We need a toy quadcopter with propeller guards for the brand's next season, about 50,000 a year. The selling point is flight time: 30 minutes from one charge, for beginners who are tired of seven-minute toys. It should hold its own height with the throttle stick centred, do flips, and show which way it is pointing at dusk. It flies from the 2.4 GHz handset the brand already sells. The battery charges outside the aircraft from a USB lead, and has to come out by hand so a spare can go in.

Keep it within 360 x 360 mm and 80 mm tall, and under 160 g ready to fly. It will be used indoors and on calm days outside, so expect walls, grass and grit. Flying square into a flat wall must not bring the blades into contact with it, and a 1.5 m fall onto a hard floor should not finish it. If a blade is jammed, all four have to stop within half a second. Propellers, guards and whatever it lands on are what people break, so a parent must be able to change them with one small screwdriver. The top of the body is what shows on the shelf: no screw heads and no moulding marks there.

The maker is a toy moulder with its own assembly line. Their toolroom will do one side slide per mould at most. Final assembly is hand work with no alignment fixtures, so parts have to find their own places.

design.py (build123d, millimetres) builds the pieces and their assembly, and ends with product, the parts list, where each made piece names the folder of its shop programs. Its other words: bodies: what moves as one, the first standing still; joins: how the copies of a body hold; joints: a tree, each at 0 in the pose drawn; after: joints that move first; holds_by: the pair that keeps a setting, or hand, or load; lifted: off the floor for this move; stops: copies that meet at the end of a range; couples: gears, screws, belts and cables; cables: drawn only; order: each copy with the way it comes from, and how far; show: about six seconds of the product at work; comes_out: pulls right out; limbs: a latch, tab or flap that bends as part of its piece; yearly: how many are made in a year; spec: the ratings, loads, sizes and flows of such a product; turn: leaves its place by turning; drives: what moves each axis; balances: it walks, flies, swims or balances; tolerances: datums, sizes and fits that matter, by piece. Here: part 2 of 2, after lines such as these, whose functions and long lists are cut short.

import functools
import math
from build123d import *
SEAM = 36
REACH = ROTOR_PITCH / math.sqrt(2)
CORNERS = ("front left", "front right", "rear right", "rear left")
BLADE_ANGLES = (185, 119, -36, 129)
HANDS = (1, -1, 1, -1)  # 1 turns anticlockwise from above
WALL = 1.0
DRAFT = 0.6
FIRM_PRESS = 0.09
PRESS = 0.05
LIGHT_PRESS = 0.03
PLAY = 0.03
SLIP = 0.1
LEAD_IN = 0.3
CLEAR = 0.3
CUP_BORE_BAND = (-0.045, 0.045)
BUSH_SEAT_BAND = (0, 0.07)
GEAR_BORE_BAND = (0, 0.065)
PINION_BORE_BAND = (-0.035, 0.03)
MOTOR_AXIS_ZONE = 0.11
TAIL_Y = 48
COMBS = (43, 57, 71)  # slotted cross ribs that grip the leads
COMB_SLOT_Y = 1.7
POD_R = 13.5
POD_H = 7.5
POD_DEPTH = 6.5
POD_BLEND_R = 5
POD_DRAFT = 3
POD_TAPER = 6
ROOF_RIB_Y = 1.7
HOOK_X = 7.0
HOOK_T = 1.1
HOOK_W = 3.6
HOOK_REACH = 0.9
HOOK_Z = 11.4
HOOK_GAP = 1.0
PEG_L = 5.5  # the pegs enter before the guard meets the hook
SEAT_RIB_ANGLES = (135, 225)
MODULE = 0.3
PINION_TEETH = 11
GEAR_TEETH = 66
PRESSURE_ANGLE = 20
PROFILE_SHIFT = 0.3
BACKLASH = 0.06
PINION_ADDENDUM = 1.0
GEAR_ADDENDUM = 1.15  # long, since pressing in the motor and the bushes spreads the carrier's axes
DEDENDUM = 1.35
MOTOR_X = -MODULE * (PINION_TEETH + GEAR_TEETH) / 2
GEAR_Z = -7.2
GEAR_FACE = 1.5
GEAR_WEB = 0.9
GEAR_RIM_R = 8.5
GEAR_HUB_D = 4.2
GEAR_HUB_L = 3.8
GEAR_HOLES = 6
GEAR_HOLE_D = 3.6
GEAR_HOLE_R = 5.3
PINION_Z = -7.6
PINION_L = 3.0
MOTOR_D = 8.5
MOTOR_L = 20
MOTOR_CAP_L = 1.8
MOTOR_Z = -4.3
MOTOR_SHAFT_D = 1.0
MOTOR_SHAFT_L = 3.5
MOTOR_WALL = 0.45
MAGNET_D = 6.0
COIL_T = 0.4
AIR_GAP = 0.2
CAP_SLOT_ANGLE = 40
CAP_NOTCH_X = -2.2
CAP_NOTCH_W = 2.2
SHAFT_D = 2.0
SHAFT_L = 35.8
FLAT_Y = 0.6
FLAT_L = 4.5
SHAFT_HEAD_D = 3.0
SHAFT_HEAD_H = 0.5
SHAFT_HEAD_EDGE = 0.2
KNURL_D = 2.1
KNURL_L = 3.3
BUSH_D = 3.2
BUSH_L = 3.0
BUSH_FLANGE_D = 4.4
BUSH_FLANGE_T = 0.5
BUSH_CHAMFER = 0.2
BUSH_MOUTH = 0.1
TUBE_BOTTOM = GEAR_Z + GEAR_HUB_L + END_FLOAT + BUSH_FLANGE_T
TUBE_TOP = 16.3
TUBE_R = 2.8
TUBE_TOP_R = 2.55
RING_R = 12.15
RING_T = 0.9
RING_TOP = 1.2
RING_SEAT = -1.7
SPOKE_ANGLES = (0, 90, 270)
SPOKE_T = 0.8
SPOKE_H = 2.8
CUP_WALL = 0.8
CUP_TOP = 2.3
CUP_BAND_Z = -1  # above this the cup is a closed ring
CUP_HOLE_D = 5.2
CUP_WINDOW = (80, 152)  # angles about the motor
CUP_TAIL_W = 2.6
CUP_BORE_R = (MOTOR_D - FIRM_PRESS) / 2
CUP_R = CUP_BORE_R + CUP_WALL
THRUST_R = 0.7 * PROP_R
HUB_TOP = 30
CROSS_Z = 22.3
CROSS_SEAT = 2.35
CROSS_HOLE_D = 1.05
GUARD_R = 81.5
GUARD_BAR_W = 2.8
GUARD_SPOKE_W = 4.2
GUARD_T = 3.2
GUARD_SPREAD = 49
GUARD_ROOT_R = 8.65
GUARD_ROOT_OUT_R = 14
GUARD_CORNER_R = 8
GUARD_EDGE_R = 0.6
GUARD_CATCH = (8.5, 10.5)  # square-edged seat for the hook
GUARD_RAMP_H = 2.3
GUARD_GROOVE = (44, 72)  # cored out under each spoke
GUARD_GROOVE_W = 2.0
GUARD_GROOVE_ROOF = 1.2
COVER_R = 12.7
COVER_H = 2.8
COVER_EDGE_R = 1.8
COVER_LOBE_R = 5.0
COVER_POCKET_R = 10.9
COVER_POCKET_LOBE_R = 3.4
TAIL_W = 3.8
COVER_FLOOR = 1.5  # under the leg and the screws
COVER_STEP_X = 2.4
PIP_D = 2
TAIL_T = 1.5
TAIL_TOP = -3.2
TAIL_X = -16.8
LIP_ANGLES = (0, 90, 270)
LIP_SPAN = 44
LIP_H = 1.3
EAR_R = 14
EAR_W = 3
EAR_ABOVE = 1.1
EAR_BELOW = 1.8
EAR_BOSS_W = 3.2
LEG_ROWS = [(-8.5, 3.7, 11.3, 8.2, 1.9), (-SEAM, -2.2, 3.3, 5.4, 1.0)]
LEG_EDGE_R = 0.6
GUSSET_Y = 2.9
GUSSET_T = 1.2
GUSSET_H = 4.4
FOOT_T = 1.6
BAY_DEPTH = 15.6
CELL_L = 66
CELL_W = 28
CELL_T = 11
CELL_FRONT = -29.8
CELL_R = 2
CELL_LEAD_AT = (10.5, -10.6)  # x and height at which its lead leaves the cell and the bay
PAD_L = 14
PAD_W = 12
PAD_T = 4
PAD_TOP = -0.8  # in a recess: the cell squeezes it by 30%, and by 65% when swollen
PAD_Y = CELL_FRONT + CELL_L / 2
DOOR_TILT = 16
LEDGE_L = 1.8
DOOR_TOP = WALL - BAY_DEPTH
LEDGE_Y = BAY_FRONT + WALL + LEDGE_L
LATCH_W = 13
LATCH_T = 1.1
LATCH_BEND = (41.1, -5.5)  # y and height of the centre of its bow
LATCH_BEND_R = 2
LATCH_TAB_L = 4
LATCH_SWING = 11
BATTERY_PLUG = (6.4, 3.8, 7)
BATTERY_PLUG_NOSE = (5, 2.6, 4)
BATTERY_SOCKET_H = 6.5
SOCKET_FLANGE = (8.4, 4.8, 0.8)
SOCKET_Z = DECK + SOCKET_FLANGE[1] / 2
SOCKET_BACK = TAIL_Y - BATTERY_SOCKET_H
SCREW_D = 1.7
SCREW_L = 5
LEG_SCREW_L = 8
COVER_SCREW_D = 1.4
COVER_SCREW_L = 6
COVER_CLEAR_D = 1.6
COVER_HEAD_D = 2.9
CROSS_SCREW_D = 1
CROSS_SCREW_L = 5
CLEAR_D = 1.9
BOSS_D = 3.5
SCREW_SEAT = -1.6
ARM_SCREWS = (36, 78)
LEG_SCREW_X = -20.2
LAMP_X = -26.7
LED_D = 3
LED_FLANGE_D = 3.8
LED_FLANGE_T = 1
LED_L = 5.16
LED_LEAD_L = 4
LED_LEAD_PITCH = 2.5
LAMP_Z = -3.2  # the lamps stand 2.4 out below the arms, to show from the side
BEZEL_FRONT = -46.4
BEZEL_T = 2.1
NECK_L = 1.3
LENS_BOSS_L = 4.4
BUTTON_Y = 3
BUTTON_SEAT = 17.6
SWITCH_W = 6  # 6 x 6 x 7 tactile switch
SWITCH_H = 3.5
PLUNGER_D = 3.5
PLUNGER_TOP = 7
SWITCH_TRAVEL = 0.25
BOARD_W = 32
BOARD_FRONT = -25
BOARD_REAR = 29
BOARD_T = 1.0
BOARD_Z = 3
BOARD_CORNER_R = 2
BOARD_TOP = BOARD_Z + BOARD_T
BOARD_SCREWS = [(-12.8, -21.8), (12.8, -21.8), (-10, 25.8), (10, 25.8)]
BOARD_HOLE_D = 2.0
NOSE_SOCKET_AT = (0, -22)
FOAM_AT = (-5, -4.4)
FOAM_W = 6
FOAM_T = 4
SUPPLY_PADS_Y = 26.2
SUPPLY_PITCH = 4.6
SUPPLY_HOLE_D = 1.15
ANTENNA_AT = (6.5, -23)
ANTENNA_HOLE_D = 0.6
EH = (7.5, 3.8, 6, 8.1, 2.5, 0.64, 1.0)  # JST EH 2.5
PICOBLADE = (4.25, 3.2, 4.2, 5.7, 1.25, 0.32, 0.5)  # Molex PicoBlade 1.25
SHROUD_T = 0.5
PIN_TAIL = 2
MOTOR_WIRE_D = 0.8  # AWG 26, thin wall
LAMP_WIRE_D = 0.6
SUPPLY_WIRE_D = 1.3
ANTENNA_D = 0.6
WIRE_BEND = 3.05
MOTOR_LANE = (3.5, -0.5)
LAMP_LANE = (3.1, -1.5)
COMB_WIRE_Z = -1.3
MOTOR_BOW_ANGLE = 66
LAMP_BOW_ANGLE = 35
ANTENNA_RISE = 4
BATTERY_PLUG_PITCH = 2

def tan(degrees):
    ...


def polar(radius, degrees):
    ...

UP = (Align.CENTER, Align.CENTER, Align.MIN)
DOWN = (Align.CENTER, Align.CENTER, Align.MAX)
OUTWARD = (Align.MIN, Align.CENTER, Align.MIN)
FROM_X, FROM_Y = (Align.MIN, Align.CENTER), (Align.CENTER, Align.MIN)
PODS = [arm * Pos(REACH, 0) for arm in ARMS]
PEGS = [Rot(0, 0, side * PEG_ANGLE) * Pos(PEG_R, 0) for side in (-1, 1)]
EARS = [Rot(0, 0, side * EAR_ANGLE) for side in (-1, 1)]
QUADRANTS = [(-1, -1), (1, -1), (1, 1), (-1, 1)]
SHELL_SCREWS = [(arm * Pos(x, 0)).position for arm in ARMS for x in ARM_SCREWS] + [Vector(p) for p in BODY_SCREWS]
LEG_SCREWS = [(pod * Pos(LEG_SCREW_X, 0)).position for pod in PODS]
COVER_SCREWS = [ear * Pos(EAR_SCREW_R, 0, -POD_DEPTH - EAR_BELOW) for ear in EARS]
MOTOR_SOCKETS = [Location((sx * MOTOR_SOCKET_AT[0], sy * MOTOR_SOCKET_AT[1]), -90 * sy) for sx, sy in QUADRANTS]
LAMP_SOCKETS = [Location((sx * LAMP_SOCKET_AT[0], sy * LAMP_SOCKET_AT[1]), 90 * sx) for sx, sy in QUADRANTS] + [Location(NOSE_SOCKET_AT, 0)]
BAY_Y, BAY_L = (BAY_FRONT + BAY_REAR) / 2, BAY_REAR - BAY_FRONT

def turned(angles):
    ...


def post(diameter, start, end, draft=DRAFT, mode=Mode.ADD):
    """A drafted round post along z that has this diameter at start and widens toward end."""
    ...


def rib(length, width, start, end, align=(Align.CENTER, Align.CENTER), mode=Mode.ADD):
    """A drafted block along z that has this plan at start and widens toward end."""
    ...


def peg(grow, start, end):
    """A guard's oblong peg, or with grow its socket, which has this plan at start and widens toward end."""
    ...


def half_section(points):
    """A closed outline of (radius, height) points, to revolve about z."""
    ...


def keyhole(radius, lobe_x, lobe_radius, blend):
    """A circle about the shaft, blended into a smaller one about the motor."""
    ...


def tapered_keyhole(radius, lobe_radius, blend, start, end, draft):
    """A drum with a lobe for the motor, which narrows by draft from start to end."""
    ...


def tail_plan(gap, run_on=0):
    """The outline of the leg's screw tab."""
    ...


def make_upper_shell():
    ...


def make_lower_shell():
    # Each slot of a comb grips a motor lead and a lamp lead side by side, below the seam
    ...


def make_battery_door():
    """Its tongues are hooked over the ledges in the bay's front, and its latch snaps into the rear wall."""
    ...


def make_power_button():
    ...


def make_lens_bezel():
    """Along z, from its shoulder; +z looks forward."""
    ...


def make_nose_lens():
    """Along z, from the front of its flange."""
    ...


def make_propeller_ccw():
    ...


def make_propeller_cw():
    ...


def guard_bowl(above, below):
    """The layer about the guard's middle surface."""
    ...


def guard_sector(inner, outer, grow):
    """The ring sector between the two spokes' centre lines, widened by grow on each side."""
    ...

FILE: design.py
def make_guard():
    with BuildPart() as grooves:
        with BuildSketch():
            with PolarLocations(sum(GUARD_GROOVE) / 2, 2, -GUARD_SPREAD, 4 * GUARD_SPREAD):
                SlotCenterToCenter(GUARD_GROOVE[1] - GUARD_GROOVE[0], GUARD_GROOVE_W)
        extrude(amount=HUB_TOP)
        add(guard_bowl(GUARD_T / 2 - GUARD_GROOVE_ROOF, GUARD_T), mode=Mode.INTERSECT)
    with BuildPart() as guard:
        with BuildSketch() as outline:
            add(guard_sector(GUARD_ROOT_R, GUARD_R, GUARD_SPOKE_W / 2))
            fillet(outline.vertices().group_by(Axis.X)[-1], GUARD_CORNER_R)
            fillet(outline.vertices().group_by(Axis.X)[0], WALL)
            with BuildSketch(mode=Mode.SUBTRACT) as opening:
                add(guard_sector(GUARD_ROOT_OUT_R, GUARD_R - GUARD_BAR_W, -GUARD_SPOKE_W / 2))
                fillet(opening.vertices().group_by(Axis.X)[-1], GUARD_CORNER_R - GUARD_BAR_W)
                fillet(opening.vertices().group_by(Axis.X)[0], WALL)
        extrude(amount=HUB_TOP)
        add(guard_bowl(GUARD_T / 2, GUARD_T / 2), mode=Mode.INTERSECT)
        fillet([e for face in guard.faces().sort_by(SortBy.AREA)[-2:] for e in face.edges()], GUARD_EDGE_R)
        add(grooves.part, mode=Mode.SUBTRACT)
        # Flat foot on the pod's top, with the hook's seat and two pegs that take the spokes' bending
        with BuildSketch(Plane.XY.offset(POD_H)):
            add(guard_sector(GUARD_ROOT_R + SLIP, POD_R - WALL, 0))
        extrude(amount=GUARD_T / 2)
        with Locations((GUARD_CATCH[0], 0)):
            rib(GUARD_CATCH[1] - GUARD_CATCH[0], HOOK_W, HOOK_Z - SLIP, POD_H, FROM_X)
        # A ramp under the seat pushes the hook aside
        mouth, ramp = HOOK_X + HOOK_T + HOOK_REACH + CLEAR, POD_H + GUARD_RAMP_H
        extrude(half_section([(HOOK_X, POD_H), (mouth, POD_H), (GUARD_CATCH[0] - SLIP, ramp), (HOOK_X, ramp)]), HOOK_W / 2 + HOOK_GAP, both=True, mode=Mode.SUBTRACT)
        with Locations(*PEGS):
            add(peg(PRESS / 2, POD_H - PEG_L, POD_H))
        chamfer(guard.edges().group_by(Axis.Z)[0], LEAD_IN)
    return guard.part


def leg_body(channel=False):
    """The tapered leg, or the channel in it, which runs out inboard."""
    with BuildPart() as body:
        for z, x0, x1, width, thickness in LEG_ROWS:
            wall, inboard, spread = (thickness, 2 * WALL, SLIP) if channel else (0, 0, 0)
            half = width / 2 - wall
            with BuildSketch(Plane.XY.offset(z)) as section:
                Polygon((x1 - wall, -half), (x1 - wall, half), (x0 - inboard, half + spread), (x0 - inboard, -half - spread), align=None)
                fillet(section.vertices(), LEG_EDGE_R)
        loft()
        if channel:
            split(bisect_by=Plane.XY.offset(-POD_DEPTH - COVER_H), keep=Keep.BOTTOM)
            split(bisect_by=Plane.XY.offset(FOOT_T - SEAM), keep=Keep.TOP)
    return body.part


def make_leg():
    """The leg with the dished cover that closes the gear drum from below, held by a screw at each ear and one in its tab."""
    rim = Plane.XY.offset(-POD_DEPTH)
    spigot, underside = POD_R - WALL - POD_DEPTH * tan(POD_TAPER) - SLIP / 2, -POD_DEPTH - COVER_H
    with BuildPart() as leg:
        tapered_keyhole(COVER_R, COVER_LOBE_R, POD_BLEND_R, -POD_DEPTH, underside, POD_DRAFT)
        fillet(leg.edges().group_by(Axis.Z)[0], COVER_EDGE_R)
        # Screw tab, stepped up into a pocket of the arm
        with BuildSketch(Plane.XY.offset(TAIL_TOP)):
            add(tail_plan(0))
        extrude(amount=-TAIL_T)
        with BuildSketch(Plane.XZ):
            Polygon((TAIL_X, TAIL_TOP), (TAIL_X - TAIL_T, TAIL_TOP), (TAIL_X - TAIL_T, -POD_DEPTH), (TAIL_X, -POD_DEPTH - TAIL_T), (TAIL_X + TAIL_T, -POD_DEPTH - TAIL_T),
                    (TAIL_X + TAIL_T, -POD_DEPTH), (TAIL_X, -POD_DEPTH), align=None)
        extrude(amount=TAIL_W / 2, both=True)
        add(leg_body())
        fillet(leg.edges().group_by(Axis.Z)[0], LEG_EDGE_R / 2)
        add(leg_body(channel=True), mode=Mode.SUBTRACT)
        # Gussets carry the channel's flanks across the cover
        root = LEG_ROWS[0][1] + WALL
        for y in (-GUSSET_Y, GUSSET_Y):
            with BuildSketch(Plane.XZ.offset(y)):
                Polygon((MOTOR_X, underside + SLIP), (root, underside - GUSSET_H), (root, underside + SLIP), align=None)
            extrude(amount=GUSSET_T / 2, both=True)
        with BuildPart(mode=Mode.SUBTRACT):
            extrude(rim * keyhole(COVER_POCKET_R, MOTOR_X, COVER_POCKET_LOBE_R, WALL), COVER_H - WALL, dir=(0, 0, -1))
            with Locations((COVER_STEP_X, 0, underside)):
                Box(COVER_R, 2 * COVER_R, COVER_FLOOR, align=OUTWARD, mode=Mode.SUBTRACT)
        # The idle rotor stands on a pip, which also backs the shaft while a propeller is fitted
        post(PIP_D, GEAR_Z - SHAFT_HEAD_H - CLEAR, underside + WALL / 2)
        # Ears outside the drum's wall and lips inside it
        with BuildPart(mode=Mode.PRIVATE) as ears:
            with Locations(*EARS):
                with Locations((COVER_R - WALL, 0, -POD_DEPTH - EAR_BELOW)):
                    Box(EAR_R - COVER_R + WALL, EAR_W, EAR_BELOW + EAR_ABOVE, align=OUTWARD)
            fillet([e for e in ears.edges() if math.hypot(e.center().X, e.center().Y) > EAR_R - SLIP], LEG_EDGE_R)
            with Locations((0, 0, -POD_DEPTH)):
                Cylinder(COVER_R + 3 * SLIP, POD_DEPTH, align=UP, mode=Mode.SUBTRACT)
        add(ears.part)
        lip = half_section([(COVER_POCKET_R + PLAY, -POD_DEPTH), (spigot, -POD_DEPTH), (spigot - SLIP / 2, LIP_H - POD_DEPTH), (COVER_POCKET_R + SLIP, LIP_H - POD_DEPTH)])
        for angle in LIP_ANGLES:
            revolve(Rot(0, 0, angle - LIP_SPAN / 2) * lip, Axis.Z, LIP_SPAN)
        with Locations((LEG_SCREW_X, 0, -POD_DEPTH)):
            Cylinder(CLEAR_D / 2, 2 * POD_DEPTH, mode=Mode.SUBTRACT)
        with Locations(*COVER_SCREWS):
            Cylinder(COVER_HEAD_D / 2, COVER_H, align=DOWN, mode=Mode.SUBTRACT)
            Cylinder(COVER_CLEAR_D / 2, COVER_H, align=UP, mode=Mode.SUBTRACT)
    return leg.part


def ring_notches():
    """The ring's seats: narrow ones key it on the lower shell's ribs, wide ones lie on the cover's bosses."""
    with BuildPart(mode=Mode.PRIVATE) as notches:
        for places, width in ((turned(SEAT_RIB_ANGLES), WALL + SLIP), (EARS, EAR_BOSS_W + CLEAR)):
            with Locations(*[place * Pos(RING_R - RING_T / 2, 0, RING_SEAT) for place in places]):
                Box(2 * RING_T, width, 2 * WALL, align=DOWN)
    return notches.part


def cup_windows():
    """The two windows under the motor cup's ring, where the pod's lobe narrows."""
    low, (first, last) = MOTOR_Z - CUP_WALL, CUP_WINDOW
    section = half_section([(CUP_BORE_R, CUP_BAND_Z), (CUP_BORE_R - CLEAR, low), (CUP_R + WALL, low), (CUP_R + WALL, CUP_BAND_Z)])
    with BuildPart() as windows:
        for angle in (first, -last):
            revolve(Rot(0, 0, angle) * section, Axis.Z, last - first)
    return Pos(MOTOR_X, 0) * windows.part


def make_carrier():
    """Shaft tube, motor cup and spoked ring; its heights count from the seam."""
    seat, middle = (BUSH_D - FIRM_PRESS) / 2, (TUBE_BOTTOM + TUBE_TOP) / 2
    with BuildPart() as carrier:
        revolve(half_section([(RING_R - RING_T, TUBE_BOTTOM), (RING_R, TUBE_BOTTOM), (RING_R - SLIP / 2, RING_TOP), (RING_R - RING_T + SLIP / 2, RING_TOP)]))
        add(ring_notches(), mode=Mode.SUBTRACT)
        with Locations(*turned(SPOKE_ANGLES)):
            with Locations((0, 0, TUBE_BOTTOM)):
                Box(RING_R - RING_T / 2, SPOKE_T, SPOKE_H, align=OUTWARD)
        with BuildSketch(Plane.YZ):
            with Locations((0, TUBE_BOTTOM)):
                Trapezoid(WALL + SLIP, CUP_TOP - TUBE_BOTTOM, 90 - DRAFT, align=(Align.CENTER, Align.MIN))
        extrude(amount=MOTOR_X)
        revolve(half_section([(0, TUBE_BOTTOM), (TUBE_R, TUBE_BOTTOM), (TUBE_TOP_R, TUBE_TOP - LEAD_IN), (TUBE_TOP_R - LEAD_IN, TUBE_TOP), (0, TUBE_TOP)]))
        # Motor cup: a closed ring grips the can. Its tail rests in the arm, so that the drive stands upright in the open shell
        with Locations((MOTOR_X, 0)):
            post(2 * CUP_R, CUP_TOP, TUBE_BOTTOM)
            post(2 * (CUP_R - SLIP), MOTOR_Z - CUP_WALL, TUBE_BOTTOM, POD_DRAFT)
            with Locations((0, 0, TAIL_TOP + WALL)):
                Box(MOTOR_X - LEG_SCREW_X - BOSS_D / 2 - CLEAR, CUP_TAIL_W, WALL, align=(Align.MAX, Align.CENTER, Align.MIN))
            with Locations((0, 0, CUP_TOP)):
                CounterSinkHole(CUP_BORE_R, CUP_BORE_R + LEAD_IN / 2, CUP_TOP - MOTOR_Z, 60)
                Hole(CUP_HOLE_D / 2)
        add(cup_windows(), mode=Mode.SUBTRACT)
        revolve(half_section([(0, TUBE_BOTTOM), (seat + LEAD_IN / 2, TUBE_BOTTOM), (seat, TUBE_BOTTOM + LEAD_IN), (seat, TUBE_BOTTOM + BUSH_L + SLIP), (seat - 2 * SLIP, TUBE_BOTTOM + BUSH_L + SLIP),
                              (seat - 3 * SLIP, middle), (seat - 2 * SLIP, TUBE_TOP - BUSH_L - SLIP), (seat, TUBE_TOP - BUSH_L - SLIP), (seat, TUBE_TOP - LEAD_IN), (seat + LEAD_IN / 2, TUBE_TOP), (0, TUBE_TOP)]), mode=Mode.SUBTRACT)
    return carrier.part


def gear_outline(teeth, shift, addendum):
    """Involute spur teeth, the first on +x; each flank is two arcs through five points of the involute."""
    pitch = MODULE * teeth / 2
    base = pitch * math.cos(math.radians(PRESSURE_ANGLE))
    root, tip = pitch + MODULE * (shift - DEDENDUM), pitch + MODULE * (shift + addendum)
    thickness = MODULE * (math.pi / 2 + 2 * shift * tan(PRESSURE_ANGLE)) - BACKLASH / 2

    def involute(radius):
        angle = math.acos(min(base / radius, 1))
        return math.tan(angle) - angle

    def flank(radius, middle, side):
        return polar(radius, middle + side * math.degrees(thickness / (2 * pitch) + involute(pitch) - involute(radius)))

    start, step = max(base, root), 360 / teeth
    radii = [start + (tip - start) * (k / 4) ** 1.5 for k in range(5)]
    with BuildSketch() as outline:
        with BuildLine():
            for k in range(teeth):
                for side in (-1, 1):
                    for arc in (radii[:3], radii[2:]):
                        ThreePointArc(*[flank(r, k * step, side) for r in arc])
                    if root < start:
                        Line(flank(root, k * step, side), flank(start, k * step, side))
                Line(flank(tip, k * step, -1), flank(tip, k * step, 1))
                Line(flank(root, k * step, 1), flank(root, (k + 1) * step, -1))
        make_face()
    return outline.sketch


def make_main_gear():
    with BuildPart() as gear:
        extrude(gear_outline(GEAR_TEETH, -PROFILE_SHIFT, GEAR_ADDENDUM), GEAR_FACE, dir=(0, 0, 1))
        with Locations((0, 0, GEAR_WEB)):
            Cylinder(GEAR_RIM_R, GEAR_FACE, align=UP, mode=Mode.SUBTRACT)
        post(GEAR_HUB_D, GEAR_HUB_L, GEAR_WEB)
        with PolarLocations(GEAR_HOLE_R, GEAR_HOLES):
            Hole(GEAR_HOLE_D / 2)
        Hole(SHAFT_D / 2)
    return gear.part


def make_pinion():
    with BuildPart() as pinion:
        extrude(gear_outline(PINION_TEETH, PROFILE_SHIFT, PINION_ADDENDUM), PINION_L, dir=(0, 0, 1))
        Hole((MOTOR_SHAFT_D - PRESS) / 2)
    return pinion.part


def make_rotor_shaft():
    """From under its head's shoulder: knurl for the gear, ground journal, cross hole and flat for the propeller."""
    journal = (SHAFT_D - PLAY) / 2
    with BuildPart() as shaft:
        revolve(half_section([(0, -SHAFT_HEAD_H), (SHAFT_HEAD_D / 2, -SHAFT_HEAD_H), (SHAFT_HEAD_D / 2, 0), (KNURL_D / 2, 0), (KNURL_D / 2, KNURL_L), (journal, KNURL_L + LEAD_IN),
                              (journal, SHAFT_L - LEAD_IN), (journal - LEAD_IN, SHAFT_L), (0, SHAFT_L)]))
        chamfer(shaft.edges().filter_by(GeomType.CIRCLE).group_by(Axis.Z)[0], SHAFT_HEAD_EDGE)
        with Locations(Location((0, 0, CROSS_Z - GEAR_Z), (90, 0, 0))):
            Cylinder(CROSS_HOLE_D / 2, 2 * SHAFT_D, mode=Mode.SUBTRACT)
        with Locations((0, FLAT_Y, SHAFT_L)):
            Box(SHAFT_D, SHAFT_D, FLAT_L, align=(Align.CENTER, Align.MIN, Align.MAX), mode=Mode.SUBTRACT)
    return shaft.part


def socket_pins(places, size):
    """Pin 1, the plus, and then pin 2 of each socket."""
    return [(place * Pos(side * size[4] / 2, 0)).position for place in places for side in (-1, 1)]


def make_control_board():
    with BuildPart() as board:
        with BuildSketch():
            with Locations((0, (BOARD_FRONT + BOARD_REAR) / 2)):
                RectangleRounded(BOARD_W, BOARD_REAR - BOARD_FRONT, BOARD_CORNER_R)
        extrude(amount=BOARD_T)
        for places, diameter in ((BOARD_SCREWS, BOARD_HOLE_D), (socket_pins(MOTOR_SOCKETS, EH), EH[6]), (socket_pins(LAMP_SOCKETS, PICOBLADE), PICOBLADE[6]),
                                 ([(side * SUPPLY_PITCH / 2, SUPPLY_PADS_Y) for side in (-1, 1)], SUPPLY_HOLE_D), ([ANTENNA_AT], ANTENNA_HOLE_D)):
            with Locations(*places):
                Hole(diameter / 2)
    return board.part


def foam_pad(width, length, thickness):
    with BuildPart() as pad:
        with BuildSketch():
            RectangleRounded(width, length, WALL)
        extrude(amount=thickness)
    return pad.part


def make_barometer_foam():
    return foam_pad(FOAM_W, FOAM_W, FOAM_T)


def make_battery_pad():
    return foam_pad(PAD_W, PAD_L, PAD_T)


# Bought parts
def make_motor():
    """The can with its magnet; the shaft leaves downward from z = 0."""
    length, bore, inner = MOTOR_L - MOTOR_CAP_L, (MOTOR_SHAFT_D + PLAY) / 2, MOTOR_D / 2 - MOTOR_WALL
    with BuildPart() as can:
        revolve(half_section([(bore, 0), (MOTOR_D / 2 - LEAD_IN, 0), (MOTOR_D / 2, LEAD_IN), (MOTOR_D / 2, length), (inner, length), (inner, WALL), (MAGNET_D / 2, WALL),
                              (MAGNET_D / 2, length - 3 * WALL), (bore, length - 3 * WALL)]))
    return can.part


def make_motor_end_cap():
    with BuildPart() as cap:
        with Locations((0, 0, MOTOR_L)):
            Cylinder(MOTOR_D / 2, MOTOR_CAP_L, align=DOWN)
            fillet(cap.edges().group_by(Axis.Z)[-1], LEAD_IN)
            with Locations((CAP_NOTCH_X, 0)):
                Box(MOTOR_D, CAP_NOTCH_W, MOTOR_CAP_L - SLIP, align=(Align.MAX, Align.CENTER, Align.MAX), mode=Mode.SUBTRACT)
            with PolarLocations(MOTOR_D / 2, 2, start_angle=-CAP_SLOT_ANGLE, angular_range=4 * CAP_SLOT_ANGLE):
                Box(2 * WALL, WALL, MOTOR_CAP_L / 2, align=DOWN, mode=Mode.SUBTRACT)
    return cap.part


def make_motor_rotor():
    """The shaft with its self-supporting coil."""
    top, coil = MOTOR_L - MOTOR_CAP_L - AIR_GAP, MAGNET_D / 2 + AIR_GAP
    hub = top - 3 * WALL + 2 * AIR_GAP
    with BuildPart() as rotor:
        revolve(half_section([(0, -MOTOR_SHAFT_L), (MOTOR_SHAFT_D / 2, -MOTOR_SHAFT_L), (MOTOR_SHAFT_D / 2, hub), (coil, hub), (coil, WALL + AIR_GAP), (coil + COIL_T, WALL + AIR_GAP),
                              (coil + COIL_T, hub + WALL), (WALL, hub + WALL), (WALL, top), (0, top)]))
    return rotor.part


def make_bush():
    """The flange stands on z = 0, the sleeve hangs under it; its pores hold the oil."""
    with BuildPart() as bush:
        Cylinder(BUSH_FLANGE_D / 2, BUSH_FLANGE_T, align=UP)
        Cylinder(BUSH_D / 2, BUSH_L, align=DOWN)
        chamfer(bush.edges().group_by(Axis.Z)[0], BUSH_CHAMFER)
        with Locations((0, 0, BUSH_FLANGE_T)):
            CounterSinkHole(SHAFT_D / 2, SHAFT_D / 2 + BUSH_MOUTH, counter_sink_angle=90)
    return bush.part


def make_screw(diameter, length):
    """Pan-head tapping screw with a cross recess."""
    head, height = 0.95 * diameter, 0.83 * diameter
    with BuildPart() as screw:
        revolve(half_section([(0, -length), (0.1 * diameter, -length), (diameter / 2, 0.8 * diameter - length), (diameter / 2, 0), (head, 0), (head, 0.6 * height), (0.7 * head, height), (0, height)]))
        with Locations(Location((0, 0, height), 0), Location((0, 0, height), 90)):
            Box(head, diameter / 5, height / 2, align=DOWN, mode=Mode.SUBTRACT)
    return screw.part


def make_lamp():
    with BuildPart() as lamp:
        Cylinder(LED_FLANGE_D / 2, LED_FLANGE_T, align=UP)
        Cylinder(LED_D / 2, LED_L, align=UP)
        fillet(lamp.edges().group_by(Axis.Z)[-1], LED_D / 2 - SLIP)
        with GridLocations(LED_LEAD_PITCH, 0, 2, 1):
            Box(SHROUD_T, SHROUD_T, LED_LEAD_L, align=DOWN)
    return lamp.part


def make_battery():
    with BuildPart() as cell:
        Box(CELL_W, CELL_L, CELL_T, align=(Align.CENTER, Align.MIN, Align.MIN))
        fillet(cell.edges(), CELL_R)
    return cell.part


def make_battery_socket():
    """Its mouth looks along -z from z = 0, and its flange is at the far end."""
    width, depth, _ = BATTERY_PLUG
    with BuildPart() as socket:
        Box(width, depth, BATTERY_SOCKET_H, align=UP)
        add(keyed_nose(*BATTERY_PLUG_NOSE), mode=Mode.SUBTRACT)
        with Locations((0, 0, BATTERY_SOCKET_H)):
            Box(*SOCKET_FLANGE, align=DOWN)
    return socket.part


def keyed_nose(width, depth, height):
    """The part of a plug that enters its socket; two cut corners let it in one way only."""
    with BuildPart() as nose:
        Box(width, depth, height, align=UP)
        chamfer(nose.edges().filter_by(Axis.Z).group_by(Axis.Y)[-1], depth / 4)
    return nose.part


def make_battery_plug():
    with BuildPart() as plug:
        Box(*BATTERY_PLUG, align=DOWN)
        width, depth, height = BATTERY_PLUG_NOSE
        add(keyed_nose(width + LIGHT_PRESS, depth + LIGHT_PRESS, height))
    return plug.part


def make_socket(size):
    length, width, height, _, pitch, pin, _ = size
    with BuildPart() as socket:
        Box(length, width, height, align=UP)
        with Locations((0, 0, WALL)):
            add(keyed_nose(length - 2 * SHROUD_T, width - 2 * SHROUD_T, height), mode=Mode.SUBTRACT)
        with GridLocations(pitch, 0, 2, 1):
            Box(pin, pin, PIN_TAIL, align=DOWN)
    return socket.part


def make_plug(size):
    length, width, height, mated, *_ = size
    with BuildPart() as plug:
        with Locations((0, 0, WALL)):
            add(keyed_nose(length - 2 * SHROUD_T + LIGHT_PRESS, width - 2 * SHROUD_T + LIGHT_PRESS, mated - WALL))
        with Locations((0, 0, mated)):
            Box(length, width - 2 * SHROUD_T, (mated - height) / 2, align=DOWN)
    return plug.part


def make_power_switch():
    with BuildPart() as switch:
        Box(SWITCH_W, SWITCH_W, SWITCH_H, align=UP)
        with Locations((0, 0, WALL)):
            Cylinder(PLUNGER_D / 2 + PLAY, SWITCH_H, align=UP, mode=Mode.SUBTRACT)
    return switch.part


def make_switch_plunger():
    with BuildPart() as plunger:
        with Locations((0, 0, PLUNGER_TOP)):
            Cylinder(PLUNGER_D / 2, PLUNGER_TOP - WALL - SWITCH_TRAVEL, align=DOWN)
    return plunger.part


FRAME = Pos(0, 0, SEAM)
PLACED_PODS = [FRAME * pod for pod in PODS]
ROTORS = [Location((pod.position.X, pod.position.Y, SEAM), angle) for pod, angle in zip(PODS, BLADE_ANGLES)]
MOTORS = [pod * Pos(MOTOR_X, 0, MOTOR_Z) for pod in PLACED_PODS]
ARM_LAMPS = [pod * Pos(LAMP_X, 0, LAMP_Z) * Rot(180, 0, 90) for pod in PLACED_PODS]
ON_BOARD = FRAME * Pos(0, 0, BOARD_TOP)
NOSE = FRAME * Pos(0, BEZEL_FRONT + BEZEL_T, 0) * Rot(90, 0, 0)
TAIL = FRAME * Pos(0, TAIL_Y, SOCKET_Z) * Rot(90, 0, 0)
FLIP = Rot(180, 0, 0)

if __name__ == "__main__":
    anticlockwise, clockwise = make_propeller_ccw(), make_propeller_cw()
    guard, leg, carrier, bush = make_guard(), make_leg(), make_carrier(), make_bush()
    gear, pinion, shaft = make_main_gear(), make_pinion(), make_rotor_shaft()
    motor, end_cap, motor_rotor, lamp = make_motor(), make_motor_end_cap(), make_motor_rotor(), make_lamp()
    screw, leg_screw = make_screw(SCREW_D, SCREW_L), make_screw(SCREW_D, LEG_SCREW_L)
    cover_screw, cross_screw = make_screw(COVER_SCREW_D, COVER_SCREW_L), make_screw(CROSS_SCREW_D, CROSS_SCREW_L)
    motor_socket, motor_plug, lamp_socket, lamp_plug = make_socket(EH), make_plug(EH), make_socket(PICOBLADE), make_plug(PICOBLADE)
    assembly = Compound(children=[
        FRAME * make_lower_shell(),  # Lower shell-1
        FRAME * make_upper_shell(),  # Upper shell-1
        ROTORS[0] * anticlockwise,  # Front left propeller-1
        ROTORS[1] * clockwise,  # Front right propeller-1
        ROTORS[2] * anticlockwise,  # Rear right propeller-1
        ROTORS[3] * clockwise,  # Rear left propeller-1
        *[rotor * Pos(0, -CROSS_SEAT, CROSS_Z) * Rot(90, 0, 0) * cross_screw for rotor in ROTORS],  # Propeller screw
        *[rotor * Pos(0, 0, GEAR_Z) * shaft for rotor in ROTORS],  # Rotor shaft
        *[pod * Location((0, 0, GEAR_Z), 180 / GEAR_TEETH) * gear for pod in PLACED_PODS],  # Main gear
        *[pod * Pos(MOTOR_X, 0, PINION_Z) * pinion for pod in PLACED_PODS],  # Pinion
        *[place * motor for place in MOTORS[::2]],  # CCW motor
        *[place * end_cap for place in MOTORS[::2]],  # CCW motor end cap
        *[place * motor_rotor for place in MOTORS[::2]],  # CCW motor rotor
        *[place * motor for place in MOTORS[1::2]],  # CW motor
        *[place * end_cap for place in MOTORS[1::2]],  # CW motor end cap
        *[place * motor_rotor for place in MOTORS[1::2]],  # CW motor rotor
        *[pod * carrier for pod in PLACED_PODS],  # Carrier
        *[pod * place * bush for pod in PLACED_PODS for place in (Pos(0, 0, TUBE_BOTTOM) * FLIP, Pos(0, 0, TUBE_TOP))],  # Bush
        *[pod * guard for pod in PLACED_PODS],  # Guard
        *[pod * leg for pod in PLACED_PODS],  # Leg
        *[FRAME * Pos(at) * Pos(0, 0, TAIL_TOP - TAIL_T) * FLIP * leg_screw for at in LEG_SCREWS],  # Leg screw
        *[pod * place * FLIP * cover_screw for pod in PLACED_PODS for place in COVER_SCREWS],  # Cover screw
        *[FRAME * Pos(at) * Pos(0, 0, SCREW_SEAT) * FLIP * screw for at in SHELL_SCREWS],  # Shell screw
        *[place * lamp for place in ARM_LAMPS[:2]],  # Front lamp
        *[place * lamp for place in ARM_LAMPS[2:]],  # Rear lamp
        NOSE * make_lens_bezel(),  # Lens bezel-1
        NOSE * Pos(0, 0, -NECK_L) * make_nose_lens(),  # Nose lens-1
        NOSE * Pos(0, 0, -NECK_L - LENS_BOSS_L - LED_FLANGE_T) * lamp,  # Nose lamp-1
        FRAME * Pos(0, 0, BOARD_Z) * make_control_board(),  # Control board-1
        *[ON_BOARD * Pos(*at) * screw for at in BOARD_SCREWS],  # Board screw
        ON_BOARD * Pos(*FOAM_AT) * make_barometer_foam(),  # Barometer foam-1
        *[ON_BOARD * place * motor_socket for place in MOTOR_SOCKETS],  # Motor socket
        *[ON_BOARD * place * motor_plug for place in MOTOR_SOCKETS],  # Motor plug
        *[ON_BOARD * place * lamp_socket for place in LAMP_SOCKETS],  # Lamp socket
        *[ON_BOARD * place * lamp_plug for place in LAMP_SOCKETS],  # Lamp plug
        ON_BOARD * Pos(0, BUTTON_Y) * make_power_switch(),  # Power switch-1
        ON_BOARD * Pos(0, BUTTON_Y) * make_switch_plunger(),  # Switch plunger-1
        FRAME * Pos(0, BUTTON_Y) * make_power_button(),  # Power button-1
        FRAME * Pos(0, CELL_FRONT, DOOR_TOP) * make_battery(),  # Battery-1

        FRAME * Pos(0, PAD_Y, PAD_TOP - PAD_T) * make_battery_pad(),  # Battery pad-1
        TAIL * make_battery_socket(),  # Battery socket-1
        TAIL * make_battery_plug(),  # Battery plug-1
        FRAME * make_battery_door(),  # Battery door-1
    ])


def lead(diameter, colour, points):
    """A wire on the frame through (place, direction) pairs, whose heights count from the seam."""
    return {"d": diameter, "finish": f"{colour} plastic", "through": [["frame", [x, y, z + SEAM], list(Vector(way).normalized())] for (x, y, z), way in points]}


def arm_leads(corner):
    """The motor pair and the lamp pair of one arm, from the pod to their plugs. Each plus lead, red or white, ends on its socket's pin 1."""
    (sx, sy), half = QUADRANTS[corner], math.sqrt(0.5)

    def along(x, y, z, way=(-1, 0, 0)):
        return (sx * (REACH + x - y) * half, sy * (REACH + x + y) * half, z), (sx * (way[0] - way[1]) * half, sy * (way[0] + way[1]) * half, way[2])

    def into_plug(pin, top, radius, angle):
        dx, dy = polar(radius, angle)
        return [((pin.X + 2 * sx * dx, pin.Y + 2 * sy * dy, top), (0, 0, 1)), ((pin.X + sx * dx, pin.Y + sy * dy, top + radius), (-sx * dx, -sy * dy, 0)), ((pin.X, pin.Y, top), (0, 0, -1))]

    def through_arm(side, lane, slot_y):
        """Past the outer screw well, through the combs, and past the inner well."""
        return [along(outer, side * lane[0], lane[1]), *(along(x - REACH, side * slot_y, COMB_WIRE_Z) for x in COMBS[::-1]), along(root, side * lane[0], lane[1])]

    def sides(place, size):
        """A socket's two pins, each with the side of the arm on which its lead runs."""
        return [(pin, 1 if abs(pin.Y) > abs(place.position.Y) else -1) for pin in socket_pins([place], size)]

    root, outer = (x - REACH for x in ARM_SCREWS)
    cap, behind = MOTOR_Z + MOTOR_L - 2 * SLIP, MOTOR_X - (MOTOR_D + MOTOR_WIRE_D) / 2 - 2 * SLIP
    bend = MOTOR_X + CAP_NOTCH_X - behind
    leads = []
    for (pin, side), colour in zip(sides(MOTOR_SOCKETS[corner], EH), ("red", "blue") if HANDS[corner] < 0 else ("white", "black")):
        pair = side * MOTOR_WIRE_D * 0.55
        leads.append(lead(MOTOR_WIRE_D, colour, [
            along(behind + bend, pair, cap), along(behind, pair, cap - bend, (0, 0, -1)), along(behind + CLEAR, side * ROOF_RIB_Y, POD_H - 2 * WALL, (0, 0.25 * side, -1)),
            along(LEG_SCREW_X, side * LAMP_LANE[0], MOTOR_LANE[1]), *through_arm(side, MOTOR_LANE, COMB_SLOT_Y + LAMP_WIRE_D / 2),
            *into_plug(pin, BOARD_TOP + EH[3], WIRE_BEND * MOTOR_WIRE_D, MOTOR_BOW_ANGLE)]))
    for (pin, side), colour in zip(sides(LAMP_SOCKETS[corner], PICOBLADE), ("red", "black")):
        leads.append(lead(LAMP_WIRE_D, colour, [
            along(LAMP_X, side * LED_LEAD_PITCH / 2, LAMP_Z + WALL, (-1, 0.6 * side, 0)), *through_arm(side, LAMP_LANE, COMB_SLOT_Y - MOTOR_WIRE_D / 2),
            *into_plug(pin, BOARD_TOP + PICOBLADE[3], WIRE_BEND * LAMP_WIRE_D, LAMP_BOW_ANGLE)]))
    return leads


def body_leads():
    """The nose lamp's pair, the cell's lead, the pair from the battery socket to the board, and the antenna."""
    lamp_end, top, bend = BEZEL_FRONT + BEZEL_T + NECK_L + LENS_BOSS_L + LED_FLANGE_T + LED_LEAD_L, BOARD_TOP + PICOBLADE[3], WIRE_BEND * LAMP_WIRE_D
    plug_end, sweep = TAIL_Y + BATTERY_PLUG[2], WIRE_BEND * SUPPLY_WIRE_D
    forward, aft, up, down = (0, -1, 0), (0, 1, 0), (0, 0, 1), (0, 0, -1)
    leads = []
    for side, colour in ((-1, "red"), (1, "black")):
        x, y = side * PICOBLADE[4] / 2, NOSE_SOCKET_AT[1]
        leads.append(lead(LAMP_WIRE_D, colour, [((side * LED_LEAD_PITCH / 2, lamp_end, 0), aft), ((x, y - 2 * bend, top), up), ((x, y - bend, top + bend), aft), ((x, y, top), down)]))
        # The cell's lead leaves the bay by its notch, and bows round to the plug, which stands free at the tail
        x, notch_x, notch_z = side * BATTERY_PLUG_PITCH / 2, CELL_LEAD_AT[0] + side * SUPPLY_WIRE_D * 0.65, CELL_LEAD_AT[1]
        across = (x - notch_x, 0, SOCKET_Z - notch_z)
        leads.append(lead(SUPPLY_WIRE_D, colour, [
            ((notch_x, CELL_FRONT + CELL_L, notch_z), aft), ((notch_x, plug_end, notch_z), aft),
            (((x + notch_x) / 2, plug_end + math.hypot(*across) / 2, (notch_z + SOCKET_Z) / 2), across), ((x, plug_end, SOCKET_Z), forward)]))
        pad_x = side * SUPPLY_PITCH / 2
        leads.append(lead(SUPPLY_WIRE_D, colour, [((x, SOCKET_BACK, SOCKET_Z), forward), ((pad_x, SUPPLY_PADS_Y + sweep, BOARD_TOP + sweep), forward), ((pad_x, SUPPLY_PADS_Y, BOARD_TOP), down)]))
    x, y = ANTENNA_AT
    leads.append(lead(ANTENNA_D, "grey", [((x, y, BOARD_TOP), up), ((x, y - ANTENNA_RISE, BOARD_TOP + ANTENNA_RISE), forward), ((0, y - 2 * x, BOARD_TOP + ANTENNA_RISE), (-1, 0, 0)),
                                          ((-x, y - x, BOARD_TOP + ANTENNA_RISE), aft)]))
    return leads


def copies(name, count):
    return [f"{name}-{k + 1}" for k in range(count)]


def put(names, way, travel):
    return {"put": [names] if isinstance(names, str) else names, "from": list(way), "travel": travel}


ABOVE, BELOW = (0, 0, 1), (0, 0, -1)
ARM_NUMBERS = list(enumerate(CORNERS, 1))
PROPELLERS = [f"{corner.capitalize()} propeller-1" for corner in CORNERS]
LAMPS = copies("Front lamp", 2) + copies("Rear lamp", 2)
WHITE, RED, BLACK = "#f0f0ee plastic", "#e8280f plastic", "#202022 plastic"
# A motor's hand is seen on its shaft's end, from below; through the one gear stage a CCW motor turns its propeller anticlockwise from above
MOTOR_TYPES = {"CW": "coreless brushed DC motor 8520 CW, red lead plus, 3.7 V 8 W, 48000 rpm", "CCW": "coreless brushed DC motor 8520 CCW, white lead plus, 3.7 V 8 W, 48000 rpm"}
CANS, END_CAPS, ARMATURES = ([f"{'CCW' if hand > 0 else 'CW'} motor{part}-{k // 2 + 1}" for k, hand in enumerate(HANDS)] for part in ("", " end cap", " rotor"))
SWITCH = "tactile switch 6 x 6 x 7 SMD, 3.4 N, 12 V 50 mA"

product = {
    "name": "Toy quadcopter",
    "yearly": 50000,
    "pieces": {
        "Lower shell": {"folder": "lower_shell", "material": "ABS", "finish": WHITE},
        "Upper shell": {"folder": "upper_shell", "material": "ABS", "finish": WHITE},
        "Battery door": {"folder": "battery_door", "material": "ABS", "finish": WHITE},
        "Power button": {"folder": "power_button", "material": "ABS", "finish": "#dd0a18 plastic"},
        "Lens bezel": {"folder": "lens_bezel", "material": "ABS", "finish": "#cfcdd2 plastic"},
        "Nose lens": {"folder": "nose_lens", "material": "PC", "finish": "#4a4450 plastic"},
        "Front left propeller": {"folder": "propeller_ccw", "material": "PP", "finish": RED},
        "Front right propeller": {"folder": "propeller_cw", "material": "PP", "finish": RED},
        "Rear right propeller": {"folder": "propeller_ccw", "material": "PP", "finish": BLACK},
        "Rear left propeller": {"folder": "propeller_cw", "material": "PP", "finish": BLACK},
        "Guard": {"folder": "guard", "material": "PP", "finish": "#e9e8ee plastic"},
        "Leg": {"folder": "leg", "material": "PP", "finish": "#dfe2e4 plastic"},
        "Carrier": {"folder": "carrier", "material": "acetal (POM)", "finish": BLACK},
        "Main gear": {"folder": "main_gear", "material": "acetal (POM)", "finish": "#f4f1e6 plastic"},
        "Pinion": {"folder": "pinion", "material": "acetal (POM)", "finish": "#f4f1e6 plastic"},
        "Rotor shaft": {"folder": "rotor_shaft", "material": "stainless steel 304", "finish": "stainless steel"},
        "Control board": {"folder": "control_board", "material": "FR4", "finish": "green plastic"},
        # Both pads are soft open-cell polyurethane, 4 kPa at 40% squeeze
        "Barometer foam": {"folder": "barometer_foam", "material": "foam", "finish": "black foam"},
        "Battery pad": {"folder": "battery_pad", "material": "foam", "finish": "black foam"},
        **{f"{hand} motor": {"bought": name, "material": "steel", "finish": "nickel", "grams": 4.0} for hand, name in MOTOR_TYPES.items()},
        **{f"{hand} motor end cap": {"bought": name, "material": "PA6", "finish": "#d8c3ae plastic", "grams": 0.2} for hand, name in MOTOR_TYPES.items()},
        **{f"{hand} motor rotor": {"bought": name, "material": "copper", "finish": "copper", "grams": 0.7} for hand, name in MOTOR_TYPES.items()},
        "Bush": {"bought": f"oil-impregnated sintered bronze flanged bush {SHAFT_D:g} x {BUSH_D} x {BUSH_L + BUSH_FLANGE_T}", "material": "sintered bronze", "finish": "bronze", "grams": 0.14},
        "Battery": {"bought": "lithium polymer pouch cell 3.7 V 2 Ah, 15 C, with protection circuit and thermistor", "finish": "aluminium", "grams": 37},
        "Battery plug": {"bought": "keyed battery plug, 2 pins, 9 A", "material": "PA6", "finish": WHITE, "grams": 0.3},
        "Battery socket": {"bought": "keyed battery socket with flange, 2 pins, 9 A", "material": "PA6", "finish": WHITE, "grams": 0.3},
        "Motor socket": {"bought": "JST B2B-EH-A socket, 3 A", "material": "PA6", "finish": WHITE, "grams": 0.15},
        "Motor plug": {"bought": "JST EHR-2 plug, 3 A", "material": "PA6", "finish": WHITE, "grams": 0.1},
        "Lamp socket": {"bought": "Molex PicoBlade 53047-0210 socket, 1 A", "material": "PA6", "finish": "#e8dcc0 plastic", "grams": 0.05},
        "Lamp plug": {"bought": "Molex PicoBlade 51021-0200 plug, 1 A", "material": "PA6", "finish": "#e8dcc0 plastic", "grams": 0.03},
        "Power switch": {"bought": SWITCH, "finish": BLACK, "grams": 0.2},
        "Switch plunger": {"bought": SWITCH, "finish": BLACK, "grams": 0.1},
        "Front lamp": {"bought": "LED 3", "finish": "red plastic"},
        "Rear lamp": {"bought": "LED 3", "finish": "green plastic"},
        "Nose lamp": {"bought": "LED 3", "finish": "clear"},
        "Shell screw": {"bought": f"TAPPING {SCREW_D}x{SCREW_L}"},
        "Board screw": {"bought": f"TAPPING {SCREW_D}x{SCREW_L}"},
        "Leg screw": {"bought": f"TAPPING {SCREW_D}x{LEG_SCREW_L}"},
        "Cover screw": {"bought": f"TAPPING {COVER_SCREW_D}x{COVER_SCREW_L}"},
        "Propeller screw": {"bought": f"TAPPING {CROSS_SCREW_D}x{CROSS_SCREW_L}"},
    },
    "bodies": {
        "frame": ["Lower shell-1"],
        **{f"{corner} rotor": [PROPELLERS[k - 1], f"Propeller screw-{k}", f"Rotor shaft-{k}", f"Main gear-{k}"] for k, corner in ARM_NUMBERS},
        **{f"{corner} armature": [ARMATURES[k - 1], f"Pinion-{k}"] for k, corner in ARM_NUMBERS},
        "button": ["Power button-1", "Switch plunger-1"],
        "door": ["Battery door-1"],
    },
    # The barometer's foam is stuck to the upper shell's post; its bare, open-cell underside lies on the chip's vent, and the chip dents it
    "joins": [
        *[join for k, _ in ARM_NUMBERS for join in (
            [f"Bush-{2 * k - 1}", f"Carrier-{k}", "press"], [f"Bush-{2 * k}", f"Carrier-{k}", "press"], [CANS[k - 1], f"Carrier-{k}", "press"],
            [f"Pinion-{k}", ARMATURES[k - 1], "press"], [f"Main gear-{k}", f"Rotor shaft-{k}", "press"],
            [f"Guard-{k}", "Upper shell-1", "snap"], [LAMPS[k - 1], "Lower shell-1", "glue"],
            [f"Motor socket-{k}", "Control board-1", "solder"], [f"Motor plug-{k}", f"Motor socket-{k}", "press"])],
        *[[socket, "Control board-1", "solder"] for socket in copies("Lamp socket", 5)],
        *[[plug, socket, "press"] for plug, socket in zip(copies("Lamp plug", 5), copies("Lamp socket", 5))],
        ["Power switch-1", "Control board-1", "solder"], ["Power button-1", "Switch plunger-1", "press"],
        ["Nose lens-1", "Lens bezel-1", "glue"], ["Nose lamp-1", "Nose lens-1", "glue"],
        ["Barometer foam-1", "Upper shell-1", "glue"], ["Battery pad-1", "Lower shell-1", "glue"],
        ["Battery plug-1", "Battery socket-1", "press"],
    ],
    "joints": [
        *[{"name": f"{corner} rotor", "type": "hinge", "on": "frame", "moves": f"{corner} rotor", "at": list(PLACED_PODS[k - 1].position), "axis": [0, 0, HANDS[k - 1]]} for k, corner in ARM_NUMBERS],
        *[{"name": f"{corner} motor", "type": "hinge", "on": "frame", "moves": f"{corner} armature", "at": list(MOTORS[k - 1].position), "axis": [0, 0, HANDS[k - 1]]} for k, corner in ARM_NUMBERS],
        # The switch's own spring returns the button, and ends its stroke upward
        {"name": "button", "type": "slide", "on": "frame", "moves": "button", "at": [0, BUTTON_Y, SEAM + BUTTON_SEAT], "axis": [0, 0, -1], "range": [0, SWITCH_TRAVEL],
         "holds_by": ["Switch plunger-1", "Power switch-1"]},
        # With its thumb tab pressed forward the door swings down about the ledges; only then does it slide off
        {"name": "door", "type": "turn-slide", "on": "frame", "moves": "door", "at": [0, LEDGE_Y, SEAM + DOOR_TOP], "axis": [0, 1, -tan(DOOR_TILT)], "about": [-1, 0, 0],
         "range": {"turn": [0, DOOR_TILT], "slide": [0, BAY_L / 2]}, "after": {"latch": LATCH_SWING, "door.turn": DOOR_TILT}, "comes_out": True,
         "holds_by": ["Battery door-1", "Lower shell-1"], "lifted": True},
    ],
    "limbs": [{"name": "latch", "of": "Battery door-1", "box": [[-(LATCH_W + WALL) / 2, LATCH_BEND[0], -BAY_DEPTH - 2 * LATCH_TAB_L], [(LATCH_W + WALL) / 2, TAIL_Y, LATCH_BEND[1]]],
               "at": [0, LATCH_BEND[0] + LATCH_BEND_R - LATCH_T / 2, SEAM + LATCH_BEND[1]], "axis": [-1, 0, 0], "range": [0, LATCH_SWING]}],
    "stops": [{"joint": "button", "at": SWITCH_TRAVEL, "between": ["Switch plunger-1", "Power switch-1"]}],
    "couples": [{"follows": f"{corner} motor", "drive": f"{corner} rotor", "ratio": -GEAR_TEETH / PINION_TEETH, "between": [f"Pinion-{k}", f"Main gear-{k}"]} for k, corner in ARM_NUMBERS],
    # Each motor gives 1.05 mN m at 1.55 A and 1.36 mN m at 2 A; the stage passes 88% of it.
    # A rotor hovers at 5,000 rpm with 3.9 mN m, and on a full cell lifts 0.62 N at 6,700 rpm.
    # A shorted motor slows its rotor but can't hold it at rest, so no drive counts as having a holding brake.
    "drives": [{"joint": f"{corner} rotor", "by": [CANS[k - 1], ARMATURES[k - 1]], "rated": 0.0055, "peak": 0.0072, "speed": 6700 * 6, "brake": False} for k, corner in ARM_NUMBERS],
    "balances": True,
    # The drive's bores are held closer than plain mouldings, so that every press fit grips when warm and the teeth stay in mesh
    "tolerances": {
        "Carrier": {"datums": [[RING_R / 2, 0, TUBE_BOTTOM], [(BUSH_D - FIRM_PRESS) / 2, 0, TUBE_BOTTOM + BUSH_L / 2], [RING_R / 2, SPOKE_T / 2, TUBE_BOTTOM + SPOKE_H / 2]],
                    "features": [{"at": [MOTOR_X + CUP_BORE_R, 0, 0], "size": list(CUP_BORE_BAND), "position": MOTOR_AXIS_ZONE},
                                 *[{"at": [(BUSH_D - FIRM_PRESS) / 2, 0, z], "size": list(BUSH_SEAT_BAND)} for z in (TUBE_BOTTOM + BUSH_L / 2, TUBE_TOP - BUSH_L / 2)]]},
        "Main gear": {"features": [{"at": [SHAFT_D / 2, 0, GEAR_HUB_L / 2], "size": list(GEAR_BORE_BAND)}]},
        "Pinion": {"features": [{"at": [(MOTOR_SHAFT_D - PRESS) / 2, 0, PINION_L / 2], "size": list(PINION_BORE_BAND)}]},
    },
    # Rails: VBAT, 3.7 V from the cell through its keyed 9 A plug to J1, 3.7 A hovering and 8 A at the controller's limit; +3V0, 3.0 V from regulator U5, 40 mA.
    # Motors: VBAT on pin 1 of J2 to J5 (3 A), and low-side MOSFETs Q1 to Q4 with freewheel diodes on pin 2, by the motor pair in each arm. The motor's hand sets the direction.
    # Brakes: P-channel MOSFETs Q7 to Q10, each across one motor's two pins; their gates are pulled up to VBAT, and drawn down together by Q11. U1 turns them on only with Q1 to Q4 off.
    # Overload: the source of each of Q1 to Q4 has a 20 milliohm shunt on an analogue input of U1, which holds that motor to 2 A by its duty.
    # A blocked rotor would draw 7.6 A (150 mV at the shunt): U1 cuts the duty within a millisecond, and stops all four motors if the rotor is still blocked after 0.1 s.
    # Lamps: VBAT through a resistor each, switched by Q5 (front and nose) and Q6 (rear), at J6 to J10, 10 mA each, by the lamp pairs. The arm lamps are diffused.
    # Sensors, on the board: gyroscope and accelerometer U2 and barometer U3 on I2C; the cell's voltage through a divider; radio U4 with a quarter-wave wire, free at its far end.
    # Stop: the power button's switch SW1, a blocked rotor and loss of radio make the controller U1 turn Q1 to Q4 off and then the brakes on. There are no encoders.
    "cables": [*(wire for corner in range(4) for wire in arm_leads(corner)), *body_leads()],
    "order": [
        *[step for k, corner in ARM_NUMBERS for step in (
            {"group": f"{corner} motor", "steps": [{"put": [CANS[k - 1], END_CAPS[k - 1], ARMATURES[k - 1]]}, put(f"Pinion-{k}", BELOW, 8)]},
            {"group": f"{corner} drive", "steps": [{"put": [f"Carrier-{k}"]}, put(f"Bush-{2 * k - 1}", BELOW, 8), put(f"Bush-{2 * k}", ABOVE, 8), put(f"@{corner} motor", ABOVE, 30)]},
            {"group": f"{corner} shaft", "steps": [{"put": [f"Rotor shaft-{k}"]}, put(f"Main gear-{k}", ABOVE, 40)]})],
        {"group": "board", "steps": [{"put": ["Control board-1"]}, put(["Power switch-1", "Switch plunger-1"], ABOVE, 10), put(copies("Motor socket", 4) + copies("Lamp socket", 5), ABOVE, 12)]},
        {"group": "canopy", "steps": [{"put": ["Upper shell-1"]}, put("Barometer foam-1", BELOW, 15)]},
        {"group": "nose", "steps": [{"put": ["Lens bezel-1"]}, put("Nose lens-1", (0, 1, 0), 10), put("Nose lamp-1", (0, 1, 0), 10)]},
        {"put": ["Lower shell-1"]}, put(LAMPS, ABOVE, 15), put("Battery socket-1", ABOVE, 15), put("Battery pad-1", BELOW, 20),
        put("@board", ABOVE, 15), put(copies("Board screw", 4), ABOVE, 15),
        *[put(f"@{corner} drive", ABOVE, 20) for corner in CORNERS],
        # The leads are drawn taut down the back of each motor and pressed into the combs before they are plugged in
        put(copies("Motor plug", 4) + copies("Lamp plug", 5), ABOVE, 20), put("@nose", ABOVE, 25), put("Power button-1", ABOVE, 15),
        put("@canopy", ABOVE, 30), put(copies("Shell screw", len(SHELL_SCREWS)), BELOW, 22),
        # The teeth and the pip of each leg take a dab of silicone grease; the bushes come filled with oil
        *[put(f"@{corner} shaft", BELOW, 45) for corner in CORNERS],
        put(copies("Leg", 4), BELOW, 15), put(copies("Leg screw", 4) + copies("Cover screw", 8), BELOW, 42), put(copies("Guard", 4), ABOVE, 25), put(PROPELLERS, ABOVE, 20),
        *[put(f"Propeller screw-{k}", (*polar(1, BLADE_ANGLES[k - 1] - 90), 0), 10) for k, _ in ARM_NUMBERS],
        put("Battery-1", BELOW, 20),
        {"put": ["Battery door-1"], "turn": {"at": [0, LEDGE_Y, SEAM + DOOR_TOP], "axis": [-1, 0, 0], "angle": DOOR_TILT}, "path": [[0, LEDGE_L, -LEDGE_L * tan(DOOR_TILT)], [0, 0, -20]]},
        put("Battery plug-1", (0, 1, 0), 10),
    ],
    "show": [{"move": {"button": SWITCH_TRAVEL}, "seconds": 0.4}, {"move": {"button": 0}, "light": True, "seconds": 0.4},
             {"move": {f"{corner} rotor": 360 for corner in CORNERS}, "seconds": 1.4}, {"move": {f"{corner} rotor": 3240 for corner in CORNERS}, "seconds": 4, "steady": True}],
    "spec": {"size": [320, 320, 70], "grams": 127, "volts": 3.7, "watts": 14, "run_hours": 0.5, "use": "toy",
             "loads": [{"on": propeller, "newtons": 0.31, "way": list(ABOVE), "at": list((rotor * Pos(side * THRUST_R, 0, HUB_TOP)).position)}
                       for propeller, rotor in zip(PROPELLERS, ROTORS) for side in (-1, 1)]},
}
